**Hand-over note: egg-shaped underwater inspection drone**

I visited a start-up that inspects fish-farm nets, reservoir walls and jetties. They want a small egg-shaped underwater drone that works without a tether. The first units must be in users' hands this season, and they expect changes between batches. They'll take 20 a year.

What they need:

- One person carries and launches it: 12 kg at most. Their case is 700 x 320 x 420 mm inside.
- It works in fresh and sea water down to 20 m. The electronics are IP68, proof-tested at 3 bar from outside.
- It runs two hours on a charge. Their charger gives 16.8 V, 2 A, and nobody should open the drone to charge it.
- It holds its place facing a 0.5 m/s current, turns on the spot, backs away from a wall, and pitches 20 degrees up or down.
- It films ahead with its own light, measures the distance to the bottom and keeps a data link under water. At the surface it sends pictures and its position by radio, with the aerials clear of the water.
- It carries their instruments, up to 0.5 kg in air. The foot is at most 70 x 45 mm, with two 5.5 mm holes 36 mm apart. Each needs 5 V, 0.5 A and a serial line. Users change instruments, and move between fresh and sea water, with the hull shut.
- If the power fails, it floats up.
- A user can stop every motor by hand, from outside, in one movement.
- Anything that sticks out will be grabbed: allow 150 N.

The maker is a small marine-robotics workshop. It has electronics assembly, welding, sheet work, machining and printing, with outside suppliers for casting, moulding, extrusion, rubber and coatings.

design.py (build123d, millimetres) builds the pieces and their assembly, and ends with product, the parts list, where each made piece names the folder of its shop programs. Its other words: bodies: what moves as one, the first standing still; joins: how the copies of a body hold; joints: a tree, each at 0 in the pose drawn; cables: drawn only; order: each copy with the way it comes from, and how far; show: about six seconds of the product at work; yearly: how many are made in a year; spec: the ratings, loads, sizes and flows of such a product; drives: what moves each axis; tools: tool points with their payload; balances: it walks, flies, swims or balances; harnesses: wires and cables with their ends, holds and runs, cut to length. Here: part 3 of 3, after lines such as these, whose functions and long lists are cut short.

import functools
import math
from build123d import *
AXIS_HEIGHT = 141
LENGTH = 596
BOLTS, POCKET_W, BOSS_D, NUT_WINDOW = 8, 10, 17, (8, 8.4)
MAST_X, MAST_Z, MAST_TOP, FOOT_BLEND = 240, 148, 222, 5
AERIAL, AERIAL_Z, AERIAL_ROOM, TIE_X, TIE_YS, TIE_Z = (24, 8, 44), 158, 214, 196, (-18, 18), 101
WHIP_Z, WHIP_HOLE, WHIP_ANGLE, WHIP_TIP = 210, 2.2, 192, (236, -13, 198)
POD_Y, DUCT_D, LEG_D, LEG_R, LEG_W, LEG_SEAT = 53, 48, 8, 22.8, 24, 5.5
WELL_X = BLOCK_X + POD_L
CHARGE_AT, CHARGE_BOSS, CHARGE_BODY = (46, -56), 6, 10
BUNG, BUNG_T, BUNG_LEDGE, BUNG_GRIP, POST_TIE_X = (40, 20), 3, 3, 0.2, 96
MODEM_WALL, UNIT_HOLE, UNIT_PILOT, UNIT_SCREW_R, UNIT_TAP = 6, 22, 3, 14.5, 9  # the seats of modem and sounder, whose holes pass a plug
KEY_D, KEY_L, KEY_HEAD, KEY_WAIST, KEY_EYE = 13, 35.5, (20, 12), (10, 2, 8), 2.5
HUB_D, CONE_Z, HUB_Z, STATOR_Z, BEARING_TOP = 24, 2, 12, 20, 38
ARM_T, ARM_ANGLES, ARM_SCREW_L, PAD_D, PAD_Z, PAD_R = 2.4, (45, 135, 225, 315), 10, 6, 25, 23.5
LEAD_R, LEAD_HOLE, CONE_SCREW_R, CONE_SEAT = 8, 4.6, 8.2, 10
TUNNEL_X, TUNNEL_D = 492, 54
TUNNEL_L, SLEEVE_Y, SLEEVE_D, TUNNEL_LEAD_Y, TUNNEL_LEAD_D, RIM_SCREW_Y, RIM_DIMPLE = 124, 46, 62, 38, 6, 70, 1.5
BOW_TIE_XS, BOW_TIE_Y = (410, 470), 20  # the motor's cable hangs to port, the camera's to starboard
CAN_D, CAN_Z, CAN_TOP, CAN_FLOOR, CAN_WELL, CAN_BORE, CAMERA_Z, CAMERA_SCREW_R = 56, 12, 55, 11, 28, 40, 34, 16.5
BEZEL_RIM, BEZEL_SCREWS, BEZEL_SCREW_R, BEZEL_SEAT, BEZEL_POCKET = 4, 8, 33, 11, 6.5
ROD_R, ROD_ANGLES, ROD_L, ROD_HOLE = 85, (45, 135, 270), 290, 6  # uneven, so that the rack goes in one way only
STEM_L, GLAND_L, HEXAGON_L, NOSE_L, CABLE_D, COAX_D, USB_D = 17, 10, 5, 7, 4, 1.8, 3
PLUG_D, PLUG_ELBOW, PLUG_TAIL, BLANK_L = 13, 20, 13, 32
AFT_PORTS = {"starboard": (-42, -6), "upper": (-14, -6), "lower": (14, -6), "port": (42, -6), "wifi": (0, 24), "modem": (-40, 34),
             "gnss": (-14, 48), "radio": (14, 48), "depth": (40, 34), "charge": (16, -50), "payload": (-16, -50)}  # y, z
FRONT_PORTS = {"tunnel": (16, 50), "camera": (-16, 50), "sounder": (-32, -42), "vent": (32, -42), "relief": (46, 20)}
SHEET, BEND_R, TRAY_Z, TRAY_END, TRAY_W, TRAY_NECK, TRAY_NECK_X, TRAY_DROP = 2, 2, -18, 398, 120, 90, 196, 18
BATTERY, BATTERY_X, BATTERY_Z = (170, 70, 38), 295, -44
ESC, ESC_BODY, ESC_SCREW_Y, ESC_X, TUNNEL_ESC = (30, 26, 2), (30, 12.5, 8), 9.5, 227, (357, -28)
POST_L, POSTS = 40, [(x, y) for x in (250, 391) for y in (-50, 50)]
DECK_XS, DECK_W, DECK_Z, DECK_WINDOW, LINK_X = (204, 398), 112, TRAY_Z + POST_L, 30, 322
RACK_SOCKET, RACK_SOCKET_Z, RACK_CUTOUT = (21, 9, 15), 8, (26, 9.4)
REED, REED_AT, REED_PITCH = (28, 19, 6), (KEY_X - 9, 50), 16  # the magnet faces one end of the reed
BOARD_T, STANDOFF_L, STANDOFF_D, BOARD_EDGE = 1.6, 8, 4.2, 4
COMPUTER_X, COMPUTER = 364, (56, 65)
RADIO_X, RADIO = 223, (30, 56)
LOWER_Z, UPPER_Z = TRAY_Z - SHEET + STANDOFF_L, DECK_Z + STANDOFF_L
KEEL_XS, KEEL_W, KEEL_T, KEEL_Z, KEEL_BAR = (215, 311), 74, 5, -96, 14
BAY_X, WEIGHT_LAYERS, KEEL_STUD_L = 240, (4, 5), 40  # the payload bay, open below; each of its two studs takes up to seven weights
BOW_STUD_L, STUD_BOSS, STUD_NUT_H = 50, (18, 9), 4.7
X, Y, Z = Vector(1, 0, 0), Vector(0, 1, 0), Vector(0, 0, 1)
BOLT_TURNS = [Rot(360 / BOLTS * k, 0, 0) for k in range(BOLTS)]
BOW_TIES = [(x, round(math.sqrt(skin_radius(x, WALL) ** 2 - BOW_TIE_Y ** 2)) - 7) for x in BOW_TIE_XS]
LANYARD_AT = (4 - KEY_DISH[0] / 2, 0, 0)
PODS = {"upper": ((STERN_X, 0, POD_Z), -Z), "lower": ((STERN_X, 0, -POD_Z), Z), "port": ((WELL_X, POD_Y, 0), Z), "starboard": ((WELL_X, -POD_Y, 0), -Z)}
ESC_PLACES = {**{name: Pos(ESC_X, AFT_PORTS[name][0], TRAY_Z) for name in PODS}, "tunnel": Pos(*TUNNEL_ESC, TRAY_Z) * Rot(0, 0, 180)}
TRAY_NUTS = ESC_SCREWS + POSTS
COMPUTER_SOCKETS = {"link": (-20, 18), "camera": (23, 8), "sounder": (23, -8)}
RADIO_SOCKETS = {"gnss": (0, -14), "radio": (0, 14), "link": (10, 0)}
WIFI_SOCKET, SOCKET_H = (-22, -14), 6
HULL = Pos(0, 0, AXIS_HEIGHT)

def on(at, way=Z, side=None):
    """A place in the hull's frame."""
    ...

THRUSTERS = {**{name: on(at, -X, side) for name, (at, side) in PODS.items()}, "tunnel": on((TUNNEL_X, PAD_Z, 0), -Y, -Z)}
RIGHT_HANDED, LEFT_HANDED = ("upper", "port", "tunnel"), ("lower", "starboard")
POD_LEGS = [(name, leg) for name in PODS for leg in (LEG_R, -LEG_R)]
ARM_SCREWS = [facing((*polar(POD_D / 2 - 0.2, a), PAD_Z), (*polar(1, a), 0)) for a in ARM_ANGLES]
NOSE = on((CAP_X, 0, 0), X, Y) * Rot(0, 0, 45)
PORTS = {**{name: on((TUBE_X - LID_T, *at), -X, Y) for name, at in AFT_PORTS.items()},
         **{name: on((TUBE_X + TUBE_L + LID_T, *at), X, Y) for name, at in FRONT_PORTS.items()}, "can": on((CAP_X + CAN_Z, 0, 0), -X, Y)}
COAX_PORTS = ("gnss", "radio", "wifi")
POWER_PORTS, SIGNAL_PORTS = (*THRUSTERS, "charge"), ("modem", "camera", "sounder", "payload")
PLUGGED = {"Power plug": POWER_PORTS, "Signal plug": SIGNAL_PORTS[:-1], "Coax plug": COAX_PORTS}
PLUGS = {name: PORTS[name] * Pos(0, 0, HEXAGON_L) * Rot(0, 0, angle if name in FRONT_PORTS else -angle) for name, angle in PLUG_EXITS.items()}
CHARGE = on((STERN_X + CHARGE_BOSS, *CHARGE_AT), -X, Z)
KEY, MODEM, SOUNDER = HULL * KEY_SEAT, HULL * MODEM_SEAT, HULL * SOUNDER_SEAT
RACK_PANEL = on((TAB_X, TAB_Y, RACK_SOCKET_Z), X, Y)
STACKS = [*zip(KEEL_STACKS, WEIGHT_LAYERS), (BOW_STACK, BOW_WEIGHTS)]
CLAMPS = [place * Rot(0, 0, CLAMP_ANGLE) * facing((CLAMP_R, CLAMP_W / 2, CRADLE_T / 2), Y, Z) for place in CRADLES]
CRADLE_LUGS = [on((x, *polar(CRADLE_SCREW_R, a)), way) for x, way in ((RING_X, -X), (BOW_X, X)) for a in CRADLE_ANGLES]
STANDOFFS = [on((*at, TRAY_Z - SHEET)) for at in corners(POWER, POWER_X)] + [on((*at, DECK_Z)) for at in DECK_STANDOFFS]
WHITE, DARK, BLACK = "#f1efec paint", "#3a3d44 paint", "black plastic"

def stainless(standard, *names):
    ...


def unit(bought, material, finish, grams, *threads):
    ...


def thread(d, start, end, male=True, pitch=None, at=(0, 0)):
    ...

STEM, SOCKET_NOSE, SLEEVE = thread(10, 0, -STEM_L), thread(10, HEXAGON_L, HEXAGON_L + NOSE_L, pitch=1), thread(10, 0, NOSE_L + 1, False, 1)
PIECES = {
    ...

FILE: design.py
    "Depth sensor": unit("pressure sensor 0 to 30 bar, M10 bulkhead, 3.3 V, I2C", "aluminium", "red anodised", 8, STEM),
    "Charge socket": unit("potted underwater socket, 2 pins, 30 V 4 A, 10 bar, rear mounting M10x1, with PUR cable", "PEEK", BLACK, 6,
                          thread(10, 0, CHARGE_BOSS + HEXAGON_L + NOSE_L, pitch=1)),
    "Vent plug": unit("vent and vacuum test plug M10", "aluminium", "blue anodised", 10, STEM),
    "Relief valve": unit("pressure relief valve M10, 5 mm bore, opens outward at 0.5 bar, tight to 10 bar from outside", "aluminium", "red anodised", 12, STEM),
    "Anode": unit("zinc disc anode 25 x 6", "zinc", "zinc", 20),
    "Rod bush": unit("insulating shoulder washer M4 of glass-filled PPS, 9 x 1.5, sleeve 5.8 x 5.5", "PPS-GF40", BLACK, 0.23),
    "Can sleeve": unit("nylon insulating sleeve 3.2 x 4.3 x 2.3", "PA6", "white plastic", 0.02),
    "Deck post": unit("brass pillar M3 x 40, stud and tapped end", "brass", "brass", 8.9, thread(3, 0, -6), thread(3, POST_L, POST_L - 6, False)),
    "Arm screw": unit("countersunk thread-forming screw for plastics 2.5 x 10, A4", "stainless steel 316", "stainless steel", 0.4, thread(2.5, -1.25, -ARM_SCREW_L, pitch=-1.1)),
    "Lid seal": {"bought": "ORING 146.05x3.53", "material": "rubber NBR"},
    "Port seal": {"bought": "ORING 11x1.5", "material": "rubber NBR"},
    "Detent ring": {"bought": "ORING 11x1.5", "material": "rubber NBR"},
    "Window seal": {"bought": "ORING 49.5x1.5", "material": "rubber NBR"},
    "Key magnet": {"bought": "MAGNET 8x8", "material": "samarium cobalt"},
    "Standoff": {"bought": "STANDOFF M3x8"},
    "Grommet": unit("rubber grommet for a 30 mm hole, 30 x 24, 2 mm panel", "rubber", "black rubber", 4.2),
    "Tray nut": {"bought": "CLINCH M3"},
    "Deck nut": {"bought": "CLINCH M3"},
    **stainless(f"ROD M4x{ROD_L}", "Tie rod"),
    **stainless("ISO4762 M2x6", "Propeller screw", "Camera screw"),
    **stainless("ISO4762 M3x6", "Controller screw", "Deck screw", "Board screw"),
    **stainless("ISO4762 M3x8", "Tray screw", "Reed screw"),
    **stainless("ISO4762 M3x12", "Pod screw", "Cap screw", "Modem screw", "Sounder screw", "Arch screw"),
    **stainless("ISO4762 M3x20", "Bezel screw"),
    **stainless("ISO4762 M4x12", "Carrier screw", "Anode screw"),
    **stainless("ISO4762 M4x16", "Cradle screw"),
    **stainless("ISO4762 M4x20", "Mast screw"),
    **stainless("ISO4762 M4x40", "Keel screw"),
    **stainless("ISO4762 M4x30", "Clamp screw"),
    **stainless(f"ISO7380 M5x{KEEL_STUD_L}", "Weight screw"),
    **stainless("ISO4762 M5x30", "Shell screw"),
    **stainless(f"ISO7380 M5x{BOW_STUD_L}", "Bow weight screw"),
    **stainless("ISO4026 M2x3", "Collar screw"),
    **stainless("ISO4026 M4x10", "Tunnel screw"),
    **stainless("TAPPING 2.2x6.5", "Cone screw", "Probe screw"),
    **stainless("TAPPING 2.9x9.5", "Intake screw", "Saddle screw"),
    **stainless("ISO7040 M5", "Shell nut", "Weight nut"),
    **stainless("ISO4032 M5", "Stud nut"),
    **stainless("ISO7089 M4", "Rod washer"),
    **stainless("ISO10511 M4", "Clamp nut", "Rod nut"),
    **stainless("ISO4035 M10", "Port nut"),
    **stainless("ISO4035 M10x1", "Charge nut"),
    **stainless("INSERT M3x6", "Pod insert"),
    **stainless("INSERT M4x6", "Tunnel insert"),
    **stainless("INSERT M4x8", "Carrier insert", "Mast insert", "Cradle insert"),
}

# ---------------------------------------------------------------- order of assembly

NUMBER = {name: k + 1 for k, name in enumerate(THRUSTERS)}
PROPELLERS = {name: f"{hand} propeller-{k + 1}" for hand, names in (("Right", RIGHT_HANDED), ("Left", LEFT_HANDED)) for k, name in enumerate(names)}
FITTINGS = {**{name: f"{kind}-{k + 1}" for kind, names in (("Power socket", POWER_PORTS), ("Signal socket", SIGNAL_PORTS), ("Coax socket", COAX_PORTS)) for k, name in enumerate(names)},
            "depth": "Depth sensor-1", "can": "Penetrator-1", "vent": "Vent plug-1", "relief": "Relief valve-1"}
PLUG_COPIES = {name: f"{kind}-{k + 1}" for kind, names in PLUGGED.items() for k, name in enumerate(names)}


def copies(name, first, last=None):
    return [f"{name}-{k}" for k in range(first, (last or first) + 1)]


def point(place, *at):
    return (place * Pos(*at)).position


def heading(place, way=Z):
    return point(place, *way) - place.position


def put(names, *moves):
    """A step; the moves lead from the place outward."""
    step = {"put": [names] if isinstance(names, str) else names}
    if len(moves) == 1:
        return {**step, "from": moves[0].normalized(), "travel": moves[0].length}
    return {**step, "path": moves} if moves else step


def group(name, *steps):
    return {"group": name, "steps": steps}


def thruster_steps(name, duct, *inserts):
    n, place = NUMBER[name], THRUSTERS[name]
    out = heading(place) * 60
    return [
        group(f"{name} rotor", put(f"Rotor bell-{n}"), put(f"Shaft-{n}", -out), put(f"Magnet ring-{n}", -out)),
        group(f"{name} bearing", put(f"Bearing tube-{n}"), put(f"Bush-{2 * n - 1}", -out), put(f"Bush-{2 * n}", out)),
        group(f"{name} motor", put(f"Motor base-{n}"), put(f"@{name} bearing", -out), put(f"Stator-{n}", out), put(f"@{name} rotor", out),
              put(f"Collar-{n}", -out), put(f"Collar screw-{n}", heading(place, X) * 30), put(f"Nose cone-{n}", -out), put(copies("Cone screw", 2 * n - 1, 2 * n), -out)),
        group(f"{name} thruster", put(duct), *[put(insert, -out) for insert in inserts], put(f"@{name} motor", -2 * out),
              *[put(f"Arm screw-{len(ARM_SCREWS) * (n - 1) + k + 1}", heading(place * seat) * 20) for k, seat in enumerate(ARM_SCREWS)],
              put(PROPELLERS[name], 2 * out), put(copies("Propeller screw", 2 * n - 1, 2 * n), 2 * out))]


def port_steps(*names):
    steps = []
    for name in names:
        n, out = list(PORTS).index(name) + 1, heading(PORTS[name]) * 60
        steps += [group(f"{name} fitting", put(FITTINGS[name]), put(f"Port seal-{n}", -out)), put(f"@{name} fitting", out), put(f"Port nut-{n}", -out)]
    return steps


ORDER = [
    *[step for name in PODS for step in thruster_steps(name, f"Pod-{NUMBER[name]}", *[f"Pod insert-{k + 1}" for k, leg in enumerate(POD_LEGS) if leg[0] == name])],
    *thruster_steps("tunnel", "Tunnel-1"),
    group("mast", put("Mast-1"), put(copies("Mast insert", 1, 2), -20 * Z), put("Aerial-1", -80 * Z)),
    group("camera", put("Camera can-1"), *port_steps("can"), put("Camera-1", 50 * X), put(copies("Camera screw", 1, 2), 50 * X),
          put("Lamp baffle-1", 40 * X), put("Light seal-1", 20 * X), put("Window seal-1", 20 * X), put("Window-1", 20 * X)),
    group("bow", put("Bow shell-1"), put(copies("Tunnel insert", 1, 3), -220 * X), put("Bow weight screw-1", 55 * Z, -220 * X), put("Stud nut-1", -70 * Z),
          put("Cap-1", 30 * X), put(copies("Cap screw", 1, 4), -260 * X),
          put("@camera", 70 * X), put(copies("Can sleeve", 1, BEZEL_SCREWS), 30 * X), put("Bezel-1", 30 * X), put(copies("Bezel screw", 1, BEZEL_SCREWS), 40 * X),
          put("@tunnel thruster", -200 * Y), put("Port rim-1", 80 * Y), put("Port rim-2", -80 * Y), put(copies("Tunnel screw", 1, 3), -200 * X),
          put("Echo sounder-1", -50 * Z), put(copies("Sounder screw", 1, 3), 40 * Z, -120 * X),
          *[put(f"Bow float-{k + 1}", Vector(0, 40 * way, 30), -110 * X) for k, way in enumerate((-1, 1))]),

    group("stern", put("Pod carrier-1"), put(copies("Carrier insert", 1, 4), 40 * X),
          put("Acoustic modem-1", -40 * X), put(copies("Modem screw", 1, 3), 80 * X), put("Charge socket-1", 60 * X), put("Charge nut-1", -40 * X),
          *[put(f"@{name} thruster", -120 * X) for name in PODS],
          put(copies("Pod screw", 1, len(POD_LEGS)), 50 * X), put(copies("Cable bung", 1, 2), 40 * X)),
    group("tail", put("Tail shell-1"), put("Band-1", -40 * X), put("@stern", -50 * X), put(copies("Carrier screw", 1, 4), 110 * X)),
    group("tray", put("Tray-1"), put([*copies("Standoff", 1, 4), *copies("Tray nut", 1, len(TRAY_NUTS))], -40 * Z)),
    group("deck", put("Deck-1"), put([*copies("Standoff", 5, 16), *copies("Deck nut", 1, 2)], -40 * Z), put("Grommet-1", 20 * Z),
          put("Rack socket-1", 30 * X), put("Reed switch-1", 20 * Z), put(copies("Reed screw", 1, 2), 20 * Z)),
    group("pack", put("Battery-1"), put("Battery saddle-1", -30 * X), put("Battery saddle-2", 30 * X),
          put("Leak probe-1", -20 * X), put(copies("Probe screw", 1, 2), -20 * X), put("Leak probe-2", 20 * X), put(copies("Probe screw", 3, 4), 20 * X)),
    group("rack", put("Rear lid-1"), put(copies("Lid seal", 1, 2), 40 * X), *port_steps(*AFT_PORTS), put("Anode-1", -30 * X), put("Anode screw-1", -30 * X),
          put("@tray", 50 * X), put(copies("Tray screw", 1, 3), 250 * X),
          put("@pack", -80 * Z), put(copies("Saddle screw", 1, 2), -40 * Y), put(copies("Saddle screw", 3, 4), 40 * Y),
          put(copies("Speed controller", 1, 5), 120 * Z), put(copies("Controller screw", 1, 10), 120 * Z), put("Power board-1", 120 * Z), put(copies("Board screw", 1, 4), 120 * Z),
          put(copies("Deck post", 1, 4), 120 * Z), put("@deck", 80 * Z), put(copies("Deck screw", 1, 2), 80 * Z),
          put(["Control board-1", "Computer-1", "Radio-1"], 80 * Z), put(copies("Board screw", 5, 16), 80 * Z), put("Rack arch-1", 80 * Z), put(copies("Arch screw", 1, 2), 80 * Z)),
    group("front lid", put("Front lid-1"), put(copies("Lid seal", 3, 4), -40 * X), *port_steps(*FRONT_PORTS), put("Anode-2", 30 * X), put("Anode screw-2", 30 * X)),
    group("keel", put("Keel plate-1"), put(copies("Weight screw", 1, 2), 50 * Z)),
    group("key", put("Key-1"), put("Key magnet-1", heading(KEY) * 20), put("Detent ring-1", heading(KEY) * 30)),
    put("Middle ring-1"), put(copies("Cradle insert", 1, 3), -20 * X), put(copies("Cradle insert", 4, 6), 20 * X),
    *[put([f"Shell nut-{k + 1}", f"Shell nut-{k + 1 + BOLTS}"], heading(turn, Y) * 45) for k, turn in enumerate(BOLT_TURNS)],
    put("@mast", 30 * Z), put(copies("Mast screw", 1, 2), -70 * Z, 120 * X),
    put("Side intake-1", -70 * Y, 120 * X), put(copies("Intake screw", 1, 2), -60 * Y, 120 * X),
    put("Side intake-2", 70 * Y, 120 * X), put(copies("Intake screw", 3, 4), 60 * Y, 120 * X),
    put(copies("Ring float", 1, 2), 150 * X), *[put(f"Bilge float-{k + 1}", Vector(0, 35 * way, 35), 150 * X) for k, way in enumerate((-1, 1))],
    put("@keel", 25 * Z, 120 * X), put(copies("Keel screw", 1, 8), -50 * Z),
    put("Cradle-1", -20 * X), put(copies("Cradle screw", 1, 3), -30 * X), put("Pressure tube-1", 200 * X), put("Cradle-2", 150 * X), put(copies("Cradle screw", 4, 6), 150 * X),
    *[put(f"Clamp {part}-{k + 1}", heading(place) * way) for k, place in enumerate(CLAMPS) for part, way in (("screw", 150), ("nut", -150))],
    put("@rack", -260 * X), put(copies("Tie rod", 1, 3), 310 * X), put(copies("Rod spacer", 1, 3), 150 * X), put("@front lid", 150 * X),
    *[put(copies(f"Rod {part}", first, first + 2), way * X) for part in ("bush", "washer", "nut") for first, way in ((1, -40), (4, 40))],
    put([copy for name, copy in PLUG_COPIES.items() if name in FRONT_PORTS], 40 * X), put("@bow", 190 * X),
    put([*[copy for name, copy in PLUG_COPIES.items() if name in AFT_PORTS], "Blanking plug-2"], -40 * X), put("@tail", -80 * X),
    put(copies("Shell screw", 1, BOLTS), -90 * X),
    *[put(f"Shell screw-{BOLTS + k + 1}", 33 * X, heading(turn, Y) * 40) for k, turn in enumerate(BOLT_TURNS)],
    put(copies("Keel screw", 9, 10), -50 * Z),
    *[put(weight, -70 * Z) for weight in copies("Trim weight", 1, sum(layers for _, layers in STACKS))], put(copies("Weight nut", 1, len(STACKS)), -50 * Z),
    put("Blanking plug-1", -60 * X), put("@key", heading(KEY) * -60),
]

# ---------------------------------------------------------------- wiring

WET_RAIL, SWITCHED = "+5V_WET", ("CAMERA", "ECHO", "PAYLOAD")
RAILS = {"RADIO": "+5V", **{name: f"+5V_{name}" for name in ("MODEM", "HOST", *SWITCHED)}}
LINK_NETS = ["+5V", "GND", "ENABLE", "BAT_SENSE", "MOT_SENSE", *[f"PWM{n}" for n in NUMBER.values()], RAILS["MODEM"], RAILS["HOST"], "GND", WET_RAIL]
BOW_NETS = [RAILS["CAMERA"], "GND", RAILS["ECHO"]]
MOTOR_AMPS = 2.5
SERIAL_COLOURS = ("red", "black", "white", "green")


def via(*points):
    """Points of the hull's frame, for a fitter to lead a cable through."""
    return [point(HULL, *at) for at in points]


def end(copy, by, place, at, out, **more):
    return {"on": copy, "by": by, "at": point(place, *at), "out": heading(place, out), **more}


def tie(copy, at, along, **more):
    return {"tie": copy, "at": point(HULL, *at), "along": along, **more}


def socket(board, reference, **more):
    return {"board": f"{board}-1", "ref": reference, "keyed": "by a coloured sleeve and the lead's length", **more}


def module_socket(copy, x, at, by="JST PH 4", height=SOCKET_H, **more):
    return end(copy, by, on((x, 0, UPPER_Z + BOARD_T + height)), (*at, 0), Z, row=Y, keyed="by a coloured sleeve", **more)


def cable(name, after, first, second, run, kind, cores=None, d=CABLE_D, **holds):
    return {"name": name, "after": after, "ends": {"a": first, "b": second}, "holds": holds, "runs": [["a", *run, "b"]],
            "cables": [{"kind": kind, "d": d, "from": "a", "to": "b", **({"cores": cores} if cores else {})}]}


def loom(name, after, first, second, run, size, nets, colours, amps, cover=None, **holds):
    """Single wires, pin to pin."""
    way = ["a", *run, "b"]
    return {"name": name, "after": after, "ends": {"a": first, "b": second}, "holds": holds, "runs": [{"via": way, "cover": cover} if cover else way],
            "wires": [[net, f"a.{pin}", f"b.{pin}", f"{size} {colour}", load] for net, pin, _, colour, load in cores(nets, colours, amps)]}


def cores(nets, colours, amps):
    return [[net, str(k + 1), str(k + 1), colour, load] for k, (net, colour, load) in enumerate(zip(nets, colours, amps))]


def serial(name, amps):
    return (RAILS[name], "GND", f"{name}_TX", f"{name}_RX"), SERIAL_COLOURS, (amps, amps, 0.01, 0.01)


def phases(n):
    return [f"{phase}{n}" for phase in "UVW"], ("blue", "green", "white"), [MOTOR_AMPS] * 3


def wet_plug(port):
    """The moulded plug on a lid's socket."""
    insert = "SMA" if port in COAX_PORTS else "M8 3" if port in POWER_PORTS else "M8 5"
    return end(FITTINGS[port], insert, PLUGS[port], (PLUG_TAIL, 0, PLUG_ELBOW), X, drawn=PLUG_COPIES[port], keyed="by a coloured sleeve")


def rack_leads(across):
    """Leads at the back of the rack's socket."""
    return end("Rack socket-1", "lead", RACK_PANEL, (across, 0, -RACK_SOCKET[2]), -Z, row=Y, pitch=1.7)


def dry_leads(port, up=0):
    return end(FITTINGS[port], "lead", PORTS[port], (0, up, -STEM_L), -Z, row=Y, pitch=1.7)


def bow_ties(y):
    return {name: tie("Bow shell-1", (x, y, z - 2.2), X, after="Tunnel screw-1") for name, (x, z) in zip(("aft", "fore"), BOW_TIES)}


def bow_loop(side):
    """Along the bow's roof, and in a loop to the plug, so that the bow can be drawn off."""
    return ["fore", 67, "aft", 190, *via(*[(x, side * y, z) for x, y, z in ((382, 36, 102), (398, 58, 90), (436, 68, 74), (464, 60, 56))])]


def motor_ties(name):
    if name not in PODS:
        return bow_ties(BOW_TIE_Y)
    (x, y, z), side = PODS[name]
    return {} if x == WELL_X else {"tie": tie("Pod carrier-1", (POST_TIE_X, y, z + side.Z * LEAD_R), X, after="Pod screw-1")}


MOTOR_RUNS = {
    **{name: [32, "tie", 190, *via(*[(x, way * y, way * z) for x, y, z in ((108, 4, -42), (104, 14, 5), (102, 16, 42), (112, 34, 56), (130, 36, 36))])]
       for name, way in (("upper", -1), ("lower", 1))},
    **{name: [210, *via(*[(x, way * y, way * z) for x, y, z in ((108, POD_Y, LEAD_R), (118.6, 40, LEAD_R), (118.6, 22, LEAD_R), (117, 8, 24), (117, 14, 56), (124, 36, 68),
                                                                (133, 53, 44))])] for name, way in (("port", 1), ("starboard", -1))},
    "tunnel": [138, *via((TUNNEL_X, 24, -8), (TUNNEL_X, TUNNEL_LEAD_Y, 10), (TUNNEL_X, TUNNEL_LEAD_Y, 28), (494, 28, 62)), *bow_loop(1)],
}
KEY_NETS, CHARGE_NETS = (("KEY", "GND"), ("brown", "white"), [0.01] * 2), (("CHARGE", "GND"), ("red", "black"), [2] * 2)
USB_NETS = (RAILS["CAMERA"], "GND", "USB_DM", "USB_DP", "SCREEN"), (*SERIAL_COLOURS, "screen"), (0.4, 0.4, 0.01, 0.01, 0)
# Pins in the rack's socket, and their cores: the phases lie at one end, the sounder's signals at the other
LID_LOOM = {"tunnel": ((1, 2, 7), phases(NUMBER["tunnel"])), "camera": ((4, 10), USB_NETS), "sounder": ((5, 11, 6, 12), serial("ECHO", 0.1))}
PACK = on((BATTERY_X, 0, BATTERY_Z))
MAST = on((MAST_X, 0, AERIAL_Z))

# Rails. VBAT: the pack, 14.8 V, 13 A with all thrusters at full power, fuse 20 A. VMOT: VBAT through Q1 and Q2, five outputs of 2.5 A, each fused 4 A.
#   Four short-proof converters lie behind Q4. Two stay inside the housing: +5V, 0.5 A, for control board and radio, and +5V_HOST, 2 A, for the computer alone.
#   Two go into the water: +5V_MODEM, 0.5 A, and +5V_WET, 2 A. This feeds camera, sounder and payload (0.5 A at most) on the control board, each through
#   a 0.75 A resettable fuse and a switch that opens by itself on a short, so that this takes only its own branch. +3V3: the control board's regulator, 0.1 A.
#   Charging: 16.8 V 2 A at the stern socket, through a diode and a 3 A fuse.
# Motors: each reaches its speed controller by its "motor" cable, a lid socket and its "leads"; each controller is on the power board's J2 to J6. No brakes, encoders or fans.
# Stop: with the key out, the reed switch (J7), which lies inside the dry housing, is open and everything is off. A fault drops ENABLE, which cuts VMOT and leaves the radio on.
# Control board: computer J2, radio J3, modem J4, payload J5 (to a capped socket), depth J6, leak probes J7 and J8, supply of camera and sounder J10. Their data go
#   to the computer, whose 5 V pins stay empty, and which sends the pictures by Wi-Fi at the surface; the other two aerials are on the radio.
# The radio's plug is an XH and the 3.3 V depth sensor's a ZH, so that neither goes into a neighbour; J2, J4 and J5 are PH with one pin-out: 5 V, ground, TX, RX.
# The camera's data run as a screened, twisted 90 ohm pair all the way, apart from the motor's wires; the screen has the fifth contact of both plugs.
# The rack is wired on the bench. The front lid has two plugs, one at the rack's front edge and the camera's on the computer. The bow and the tail are plugged in while held off, and come away whole.
# The contacts 1, 3 and 4 of a three-pin M8 insert are counted 1, 2 and 3 here
HARNESSES = [
    *[cable(f"{name.title()} motor", PLUG_COPIES[name], end(f"Stator-{n}", "lead", THRUSTERS[name], (LEAD_R, 0, STATOR_Z), -Z), wet_plug(name),
            MOTOR_RUNS[name], "3x0.25 PUR cable", cores(*phases(n)), **motor_ties(name)) for name, n in NUMBER.items()],
    *[loom(f"{name.title()} leads", "Controller screw-1" if name in PODS else "Deck screw-1", dry_leads(name) if name in PODS else rack_leads(7.5),
           end(f"Speed controller-{n}", "Micro-Fit 3", HULL * ESC_PLACES[name], (-ESC[0] / 2, 0, 6), -X, row=Y, fitted_in_place=True),
           [30] if name in PODS else [85, *via((378, -4, 4), (384, 2, -8), (398, -10, -10), (394, -26, -12))], "AWG22 silicone", *phases(n),
           cover=None if name in PODS else "twisted") for name, n in NUMBER.items()],
    *[loom(f"{name.title()} controller", "Board screw-1", end(f"Speed controller-{n}", "lead", HULL * ESC_PLACES[name], (ESC[0] / 2 - 4, 0, ESC[2] + ESC_BODY[2]), Z, row=Y, pitch=2.5),
           socket("Power board", f"J{n + 1}"), [43], "AWG22 silicone", (f"VM{n}", "GND", f"BEC{n}", f"SIG{n}"), ("red", "black", "orange", "white"),
           (MOTOR_AMPS, MOTOR_AMPS, 0.01, 0.01)) for name, n in NUMBER.items()],
    loom("Battery", "Board screw-1", end("Battery-1", "lead", PACK, (BATTERY[0] / 2, 22, 2), X, row=Y, pitch=5), socket("Power board", "J1"),
         [120, *via((410, 28, -24), (385, 28, -8))], "AWG12 silicone", ("GND", "VBAT"), ("black", "red"), (13, 13)),
    loom("Link", "Board screw-5", socket("Power board", "J8", after="Board screw-1"), socket("Control board", "J1"), [80, *via((LINK_X, 0, 24), (314, 0, 54))], "AWG24",
         LINK_NETS, ("red", "black", "orange", "violet", "grey", "white", "yellow", "green", "blue", "brown", "pink", "red", "black", "orange"), [0.3, 1.1, *[0.01] * 8, 0.3, 0.6, 1.1, 1]),
    loom("Computer", "Board screw-5", socket("Control board", "J2"), module_socket("Computer-1", COMPUTER_X, COMPUTER_SOCKETS["link"]), [58], "AWG24", *serial("HOST", 0.6)),
    loom("Radio", "Board screw-5", socket("Control board", "J3"), module_socket("Radio-1", RADIO_X, RADIO_SOCKETS["link"]), [36], "AWG26", *serial("RADIO", 0.2)),
    loom("Depth", "Board screw-5", dry_leads("depth"), socket("Control board", "J6", fitted_in_place=True),
         [95, *via((236, 30, 52))], "AWG26", ("+3V3", "GND", "SDA", "SCL"), SERIAL_COLOURS, [0.01] * 4),
    loom("Rear leak", "Board screw-5", {"board": "Leak probe-1", "ref": "J1", "after": "Probe screw-1"}, socket("Control board", "J7"),
         [155, *via((186, -36, -42), (188, -54, -18), (225, -58, -10)), "tie", 70, *via((251, -59, 23), (258, -48, 46))],
         "AWG26", ("LEAK>LEAK1", "GND"), ("yellow", "black"), [0.01] * 2, tie=tie("Deck post-1", (250, -54, 4), Z)),
    loom("Front leak", "Board screw-5", {"board": "Leak probe-2", "ref": "J1", "after": "Probe screw-3"}, socket("Control board", "J8"),
         [105, *via((403, 38, -48), (402, 50, -20)), "tie", 155, *via((403, 46, 22), (400, 39, 32), (380, 39, 35), (310, 42, 48))],
         "AWG26", ("LEAK>LEAK2", "GND"), ("yellow", "black"), [0.01] * 2, tie=tie("Deck post-4", (395.5, 50, 2), Z)),
    cable("Charge", PLUG_COPIES["charge"], end("Charge socket-1", "lead", CHARGE, (0, 0, -CHARGE_BODY), -Z), wet_plug("charge"),
          [150, *via((118, 48, -60), (136, 42, -78), (138, 18, -94), (134, -2, -84))], "2x0.34 PUR cable", cores(*CHARGE_NETS)),
    loom("Charge leads", "Deck post-1", dry_leads("charge"), socket("Power board", "J9", fitted_in_place=True),
         [140, *via((188, 36, -42), (188, 54, -18), (225, 58, -10)), "tie", 75, *via((262, 59, 16))], "AWG22", *CHARGE_NETS, tie=tie("Deck post-2", (250, 54.6, 0), Z)),
    loom("Key", "Deck screw-1", end("Reed switch-1", "lead", on((*REED_AT, DECK_Z + SHEET)), (-REED[0] / 2, 11, REED[2] / 2), -X, row=Y, pitch=1.7),
         socket("Power board", "J7", after="Board screw-1"), [135, *via((325, 62, 23), (308, 52, 15), (288, 26, 14), (268, 4, 11))], "AWG26", *KEY_NETS),
    cable("Modem", PLUG_COPIES["modem"], end("Acoustic modem-1", "lead", MODEM, (0, 0, -UNIT_PILOT), -Z), wet_plug("modem"),
          [185, *via((90, -4, 6), (96, -14, 36), (106, -36, 48), (114, -52, 70), (130, -44, 74))], "4x0.14 PUR cable", cores(*serial("MODEM", 0.3))),
    loom("Modem leads", "Board screw-5", dry_leads("modem"), socket("Control board", "J4", fitted_in_place=True), [95, *via((236, -30, 52))], "AWG26", *serial("MODEM", 0.3)),
    loom("Payload leads", "Board screw-5", dry_leads("payload"), socket("Control board", "J5", fitted_in_place=True),
         [140, *via((186, -38, -46), (186, -58, -20), (225, -62, -12)), "tie", 110, *via((252, -61, 20), (272, -52, 44), (298, -30, 52))], "AWG26", *serial("PAYLOAD", 0.5),
         tie=tie("Deck post-1", (250, -54.2, -4), Z)),
    cable("Sounder", PLUG_COPIES["sounder"], end("Echo sounder-1", "lead", SOUNDER, (0, 0, -UNIT_PILOT), -Z), wet_plug("sounder"),
          [190, *via((386, -10, -94), (433, -54, -82), (462, -70, -56))], "4x0.14 PUR cable", cores(*serial("ECHO", 0.1))),
    cable("Camera", PLUG_COPIES["camera"], end("Camera-1", "solder", NOSE, (0, 0, CAMERA_Z), -Z, after=f"Port nut-{len(PORTS)}"), wet_plug("camera"),
          [17.6, "can", 134, *via((524, 0, 20), (508, -12, 56)), *bow_loop(-1)], "4x0.14 screened twisted pair PUR USB cable", cores(*USB_NETS), **bow_ties(-BOW_TIE_Y),
          can={"by": FITTINGS["can"], "at": point(PORTS["can"], 0, 0, (GLAND_L - STEM_L) / 2), "along": X, "after": "Camera screw-1"}),
    {"name": "Front lid", "after": "Rod spacer-1",
     "ends": {"tunnel": dry_leads("tunnel"), "camera": dry_leads("camera", -2.5), "sounder": dry_leads("sounder"),
              "rack": end("Rack socket-1", "Micro-Fit 2x6", RACK_PANEL, (0, 0, 2), Z, row=Y, fitted_in_place=True)},
     "holds": {"fork": {"at": point(HULL, 414, -48, 16), "along": -Z}, "twist": {"at": point(HULL, 412, 36, 34), "along": -Z}},
     "runs": [["tunnel", 42, *via((412, 24, 50)), "twist"], *[{"via": way, "cover": "twisted"} for way in (
         ["twist", 122, *via((416, 38, 4), (421, 22, -18), (424, 4, -8), (425, -8, 6)), "rack"],
         ["camera", 62, *via((412, -28, 44)), "fork"], ["sounder", 125, *via((410, -44, -32), (408, -60, 0), (410, -58, 28)), "fork"],
         ["fork", 105, *via((418, -48, -14), (420, -36, -26), (423, -26, -14), (425, -20, 2)), "rack"])]],
     "wires": [[net, f"{name}.{pin}", f"rack.{contact}", f"{'AWG22 silicone' if name == 'tunnel' else 'AWG26'} {colour}", amps]
               for name, (contacts, nets) in LID_LOOM.items() for contact, (net, pin, _, colour, amps) in zip(contacts, cores(*nets))]},
    cable("Camera leads", "Rod spacer-1", dry_leads("camera", 1.5), module_socket("Computer-1", COMPUTER_X, COMPUTER_SOCKETS["camera"], "JST PH 5", fitted_in_place=True),
          [180, *via((391, -17, 58), (355, -22, 58), (334, -6, 60), (352, 10, 62), (374, 9, 58))], "3x0.08 screened twisted pair USB cable", cores(*USB_NETS)[1:], d=USB_D),
    {"name": "Sounder leads", "after": "Board screw-5",
     "ends": {"rack": rack_leads(-3.5), "data": module_socket("Computer-1", COMPUTER_X, COMPUTER_SOCKETS["sounder"]), "supply": socket("Control board", "J10")},
     "holds": {"tie": tie("Deck post-3", (387.4, -53.6, 8), Z), "fork": {"at": point(HULL, 372, -52, 36), "along": Vector(-1, 1, 1).normalized()}},
     "runs": [{"via": way, "cover": "twisted"} for way in (
         ["rack", 72, *via((376, -26, 6), (376, -42, -2), (383, -51, -3)), "tie", 38, *via((382, -59, 23)), "fork"],
         ["fork", 68, *via((368, -34, 48), (382, -14, 52)), "data"], ["fork", 108, *via((340, -42, 46), (298, -37, 52)), "supply"])],
     "wires": [[net, f"rack.{k + 1}", to, f"AWG26 {colour}", amps] for k, (net, to, colour, amps) in enumerate(zip(
         (*BOW_NETS, "GND", "ECHO_TX", "ECHO_RX"), ("supply.1", "supply.2", "supply.3", "data.2", "data.3", "data.4"),
         ("orange", "black", *SERIAL_COLOURS), (0.4, 0.4, 0.1, 0.1, 0.01, 0.01)))]},
    *[cable(f"{name.title()} coax", PLUG_COPIES[name], end("Aerial-1", "lead", MAST, (0, root, 0), -Z), wet_plug(name),
            [95, *via((MAST_X, root, 122), (220, y / 2, 101)), "tie", length, *via((150, (y + AFT_PORTS[name][0]) / 2, 97))],
            "RG178 coax", d=COAX_D, tie=tie("Middle ring-1", (TIE_X, y, TIE_Z - 1), X, after="Mast screw-1"))
      for name, root, y, length in (("gnss", -2.5, TIE_YS[0] - 1.5, 90), ("wifi", 0, TIE_YS[0] + 1.5, 116), ("radio", 2.5, TIE_YS[1], 90))],
    *[cable(f"{name.title()} pigtail", "Board screw-5", dry_leads(name), module_socket("Radio-1", RADIO_X, RADIO_SOCKETS[name], "U.FL", 1.2, exit=-X), [50], "RG178 coax", d=COAX_D)
      for name in ("gnss", "radio")],
    cable("Wifi pigtail", "Deck screw-1", dry_leads("wifi"), module_socket("Computer-1", COMPUTER_X, WIFI_SOCKET, "U.FL", 1.2, exit=-X, after="Board screw-5"),
          [100, *via((204, 0, 26)), "tape", 72, *via((312, -23, 26))], "RG178 coax", d=COAX_D,
          tape={"by": "tape", "on": "Deck-1", "at": point(HULL, 272, -20, DECK_Z + SHEET + 1), "along": X}),
    # The wire is soldered on and threaded before the aerial is potted into the mast
    {"name": "Whip", "after": "Aerial-1",
     "ends": {"root": end("Aerial-1", "solder", MAST, (-4, -1, AERIAL[2]), Z), "tip": {"by": "open", "at": point(HULL, *WHIP_TIP), "out": -X}},
     "runs": [{"via": ["root", 82, *via((231, -2, WHIP_Z), (207, -7, WHIP_Z), (201, -9, WHIP_Z), (202, -17, WHIP_Z - 1), (210, -16, WHIP_Z - 5), (222, -14, WHIP_Z - 11)), "tip"], "dressed": True}],
     "wires": [["RF868", "root.1", "tip.1", "AWG24 orange", 0.05]]},
]

# Propeller, collar, tunnel and keel screws and the ballast's studs are also set with thread locker, which isn't listed
JOINS = [
    *[[insert, host, "press"] for name, count, host in (("Cradle", len(CRADLE_LUGS), "Middle ring-1"), ("Mast", 2, "Mast-1"), ("Carrier", 4, "Pod carrier-1"),
                                                       ("Tunnel", 3, "Bow shell-1"))
      for insert in copies(f"{name} insert", 1, count)],
    *[[f"Pod insert-{k + 1}", f"Pod-{NUMBER[name]}", "press"] for k, (name, leg) in enumerate(POD_LEGS)],
    *[[f"Bush-{2 * n - k}", f"Bearing tube-{n}", "press"] for n in NUMBER.values() for k in (0, 1)],
    *[[f"{a}-{n}", f"{b}-{n}", how] for n in NUMBER.values()
      for a, b, how in (("Bearing tube", "Motor base", "glue"), ("Stator", "Bearing tube", "glue"), ("Magnet ring", "Rotor bell", "glue"), ("Shaft", "Rotor bell", "press"))],
    *[[f"Standoff-{k + 1}", "Tray-1" if k < 4 else "Deck-1", "press"] for k in range(len(STANDOFFS))],
    *[[clinch, "Tray-1", "press"] for clinch in copies("Tray nut", 1, len(TRAY_NUTS))],
    *[[f"{name} float-{k}", host, "glue"] for name, host in (("Ring", "Middle ring-1"), ("Bilge", "Middle ring-1"), ("Bow", "Bow shell-1")) for k in (1, 2)],
    *[[cradle, "Pressure tube-1", "clamp"] for cradle in copies("Cradle", 1, 2)], ["Aerial-1", "Mast-1", "glue"], ["Light seal-1", "Lamp baffle-1", "glue"],
    *[[copy, host, "press"] for name, host in (("Cable bung", "Pod carrier-1"), ("Deck nut", "Deck-1")) for copy in copies(name, 1, 2)],
    ["Key magnet-1", "Key-1", "press"], ["Rack socket-1", "Deck-1", "snap"], ["Detent ring-1", "Bow shell-1", "snap"],
]


def thrust(seconds, **turns):
    """Propeller turns; positive ones drive the water out of the duct's outlet."""
    return {"move": {f"{name} propeller": 360 * count * (-1 if name in RIGHT_HANDED else 1) for name, count in turns.items()}, "seconds": seconds, "steady": True}


product = {
    "name": "Egg-shaped underwater inspection drone",
    "yearly": 20,
    "pieces": PIECES,
    "bodies": {"hull": ["Middle ring-1"],
               **{f"{name} rotor": [PROPELLERS[name], *copies("Propeller screw", 2 * n - 1, 2 * n), *[f"{part}-{n}" for part in ("Rotor bell", "Magnet ring", "Shaft", "Collar", "Collar screw")]]
                  for name, n in NUMBER.items()}},
    "joins": JOINS,
    "joints": [{"name": f"{name} propeller", "type": "hinge", "on": "hull", "moves": f"{name} rotor", "at": point(place, 0, 0, PAD_Z), "axis": heading(place)} for name, place in THRUSTERS.items()],
    # 350 rpm a volt is 0.027 N m an amp: 0.06 N m at 2.2 A and 4,000 rpm; the controllers are set to limit at 3 A.
    # Water cools the motors and wets the bushes: they must not run dry for more than seconds.
    "drives": [{"joint": f"{name} propeller", "by": [f"Stator-{n}", f"Magnet ring-{n}"], "rated": 0.06, "peak": 0.08, "speed": 4000 * 6, "brake": False} for name, n in NUMBER.items()],
    # The payload's foot goes on the bay's two studs, and its cable into the capped socket on the rear lid. One weight comes off for each 42 g that it weighs in water;
    # sea water takes five more in the bay and one more in the bow. The studs stay where they are, and their nuts clamp any stack.
    # In fresh water the vehicle displaces 1.4% more than it weighs, with its centre of buoyancy 8 mm over its centre of mass: 0.47 N m of the upper or the lower pod,
    # running ahead alone, pitches it 34 degrees. Those two face the stern and give next to nothing astern; the side pods brake and back away, with 2 N each.
    "tools": [{"on": "Keel plate-1", "at": point(HULL, BAY_X, 0, KEEL_Z), "payload_kg": 0.5}],
    "balances": True,
    "harnesses": HARNESSES,
    # The key's lanyard, knotted behind the dish
    "cables": [{"d": 1.5, "finish": "black rubber", "through": [["hull", point(KEY, *at), heading(KEY, way)] for at, way in (
        (LANYARD_AT, -Z), ((-14, -14, -7), X - Y), ((4, -19, -6), X), ((18, 0, -5), Y), ((9, 17, -5), -X), ((0, KEY_WAIST[0] / 2, -5), -Y))]}],
    "order": ORDER,
    "show": [{"light": True, "seconds": 0.5}, thrust(1.5, upper=3, lower=3, port=3, starboard=3), thrust(1, upper=6, port=4, starboard=4),
             thrust(1.5, tunnel=3, port=1, starboard=7), thrust(1.5, port=-2, starboard=4)],
    # The hull floods: IP68 holds for the housing, the camera can, the potted units and the mated underwater plugs. 55 W is the mean of a mission.
    "spec": {"size": [LENGTH, 272, AXIS_HEIGHT + MAST_TOP], "grams": 10100, "volts": 14.8, "watts": 55, "run_hours": 2, "ip": 68,
             "loads": [{"on": f"Pod-{NUMBER[name]}", "newtons": 7.5, "way": X} for name in PODS] + [{"on": copy, "newtons": 150, "way": Y} for copy in ("Pod-1", "Mast-1", "Acoustic modem-1")]
             + [{"on": "Pod-2", "newtons": 150, "way": Z}, {"in": "Pressure tube-1", "bar": 3}]},
}
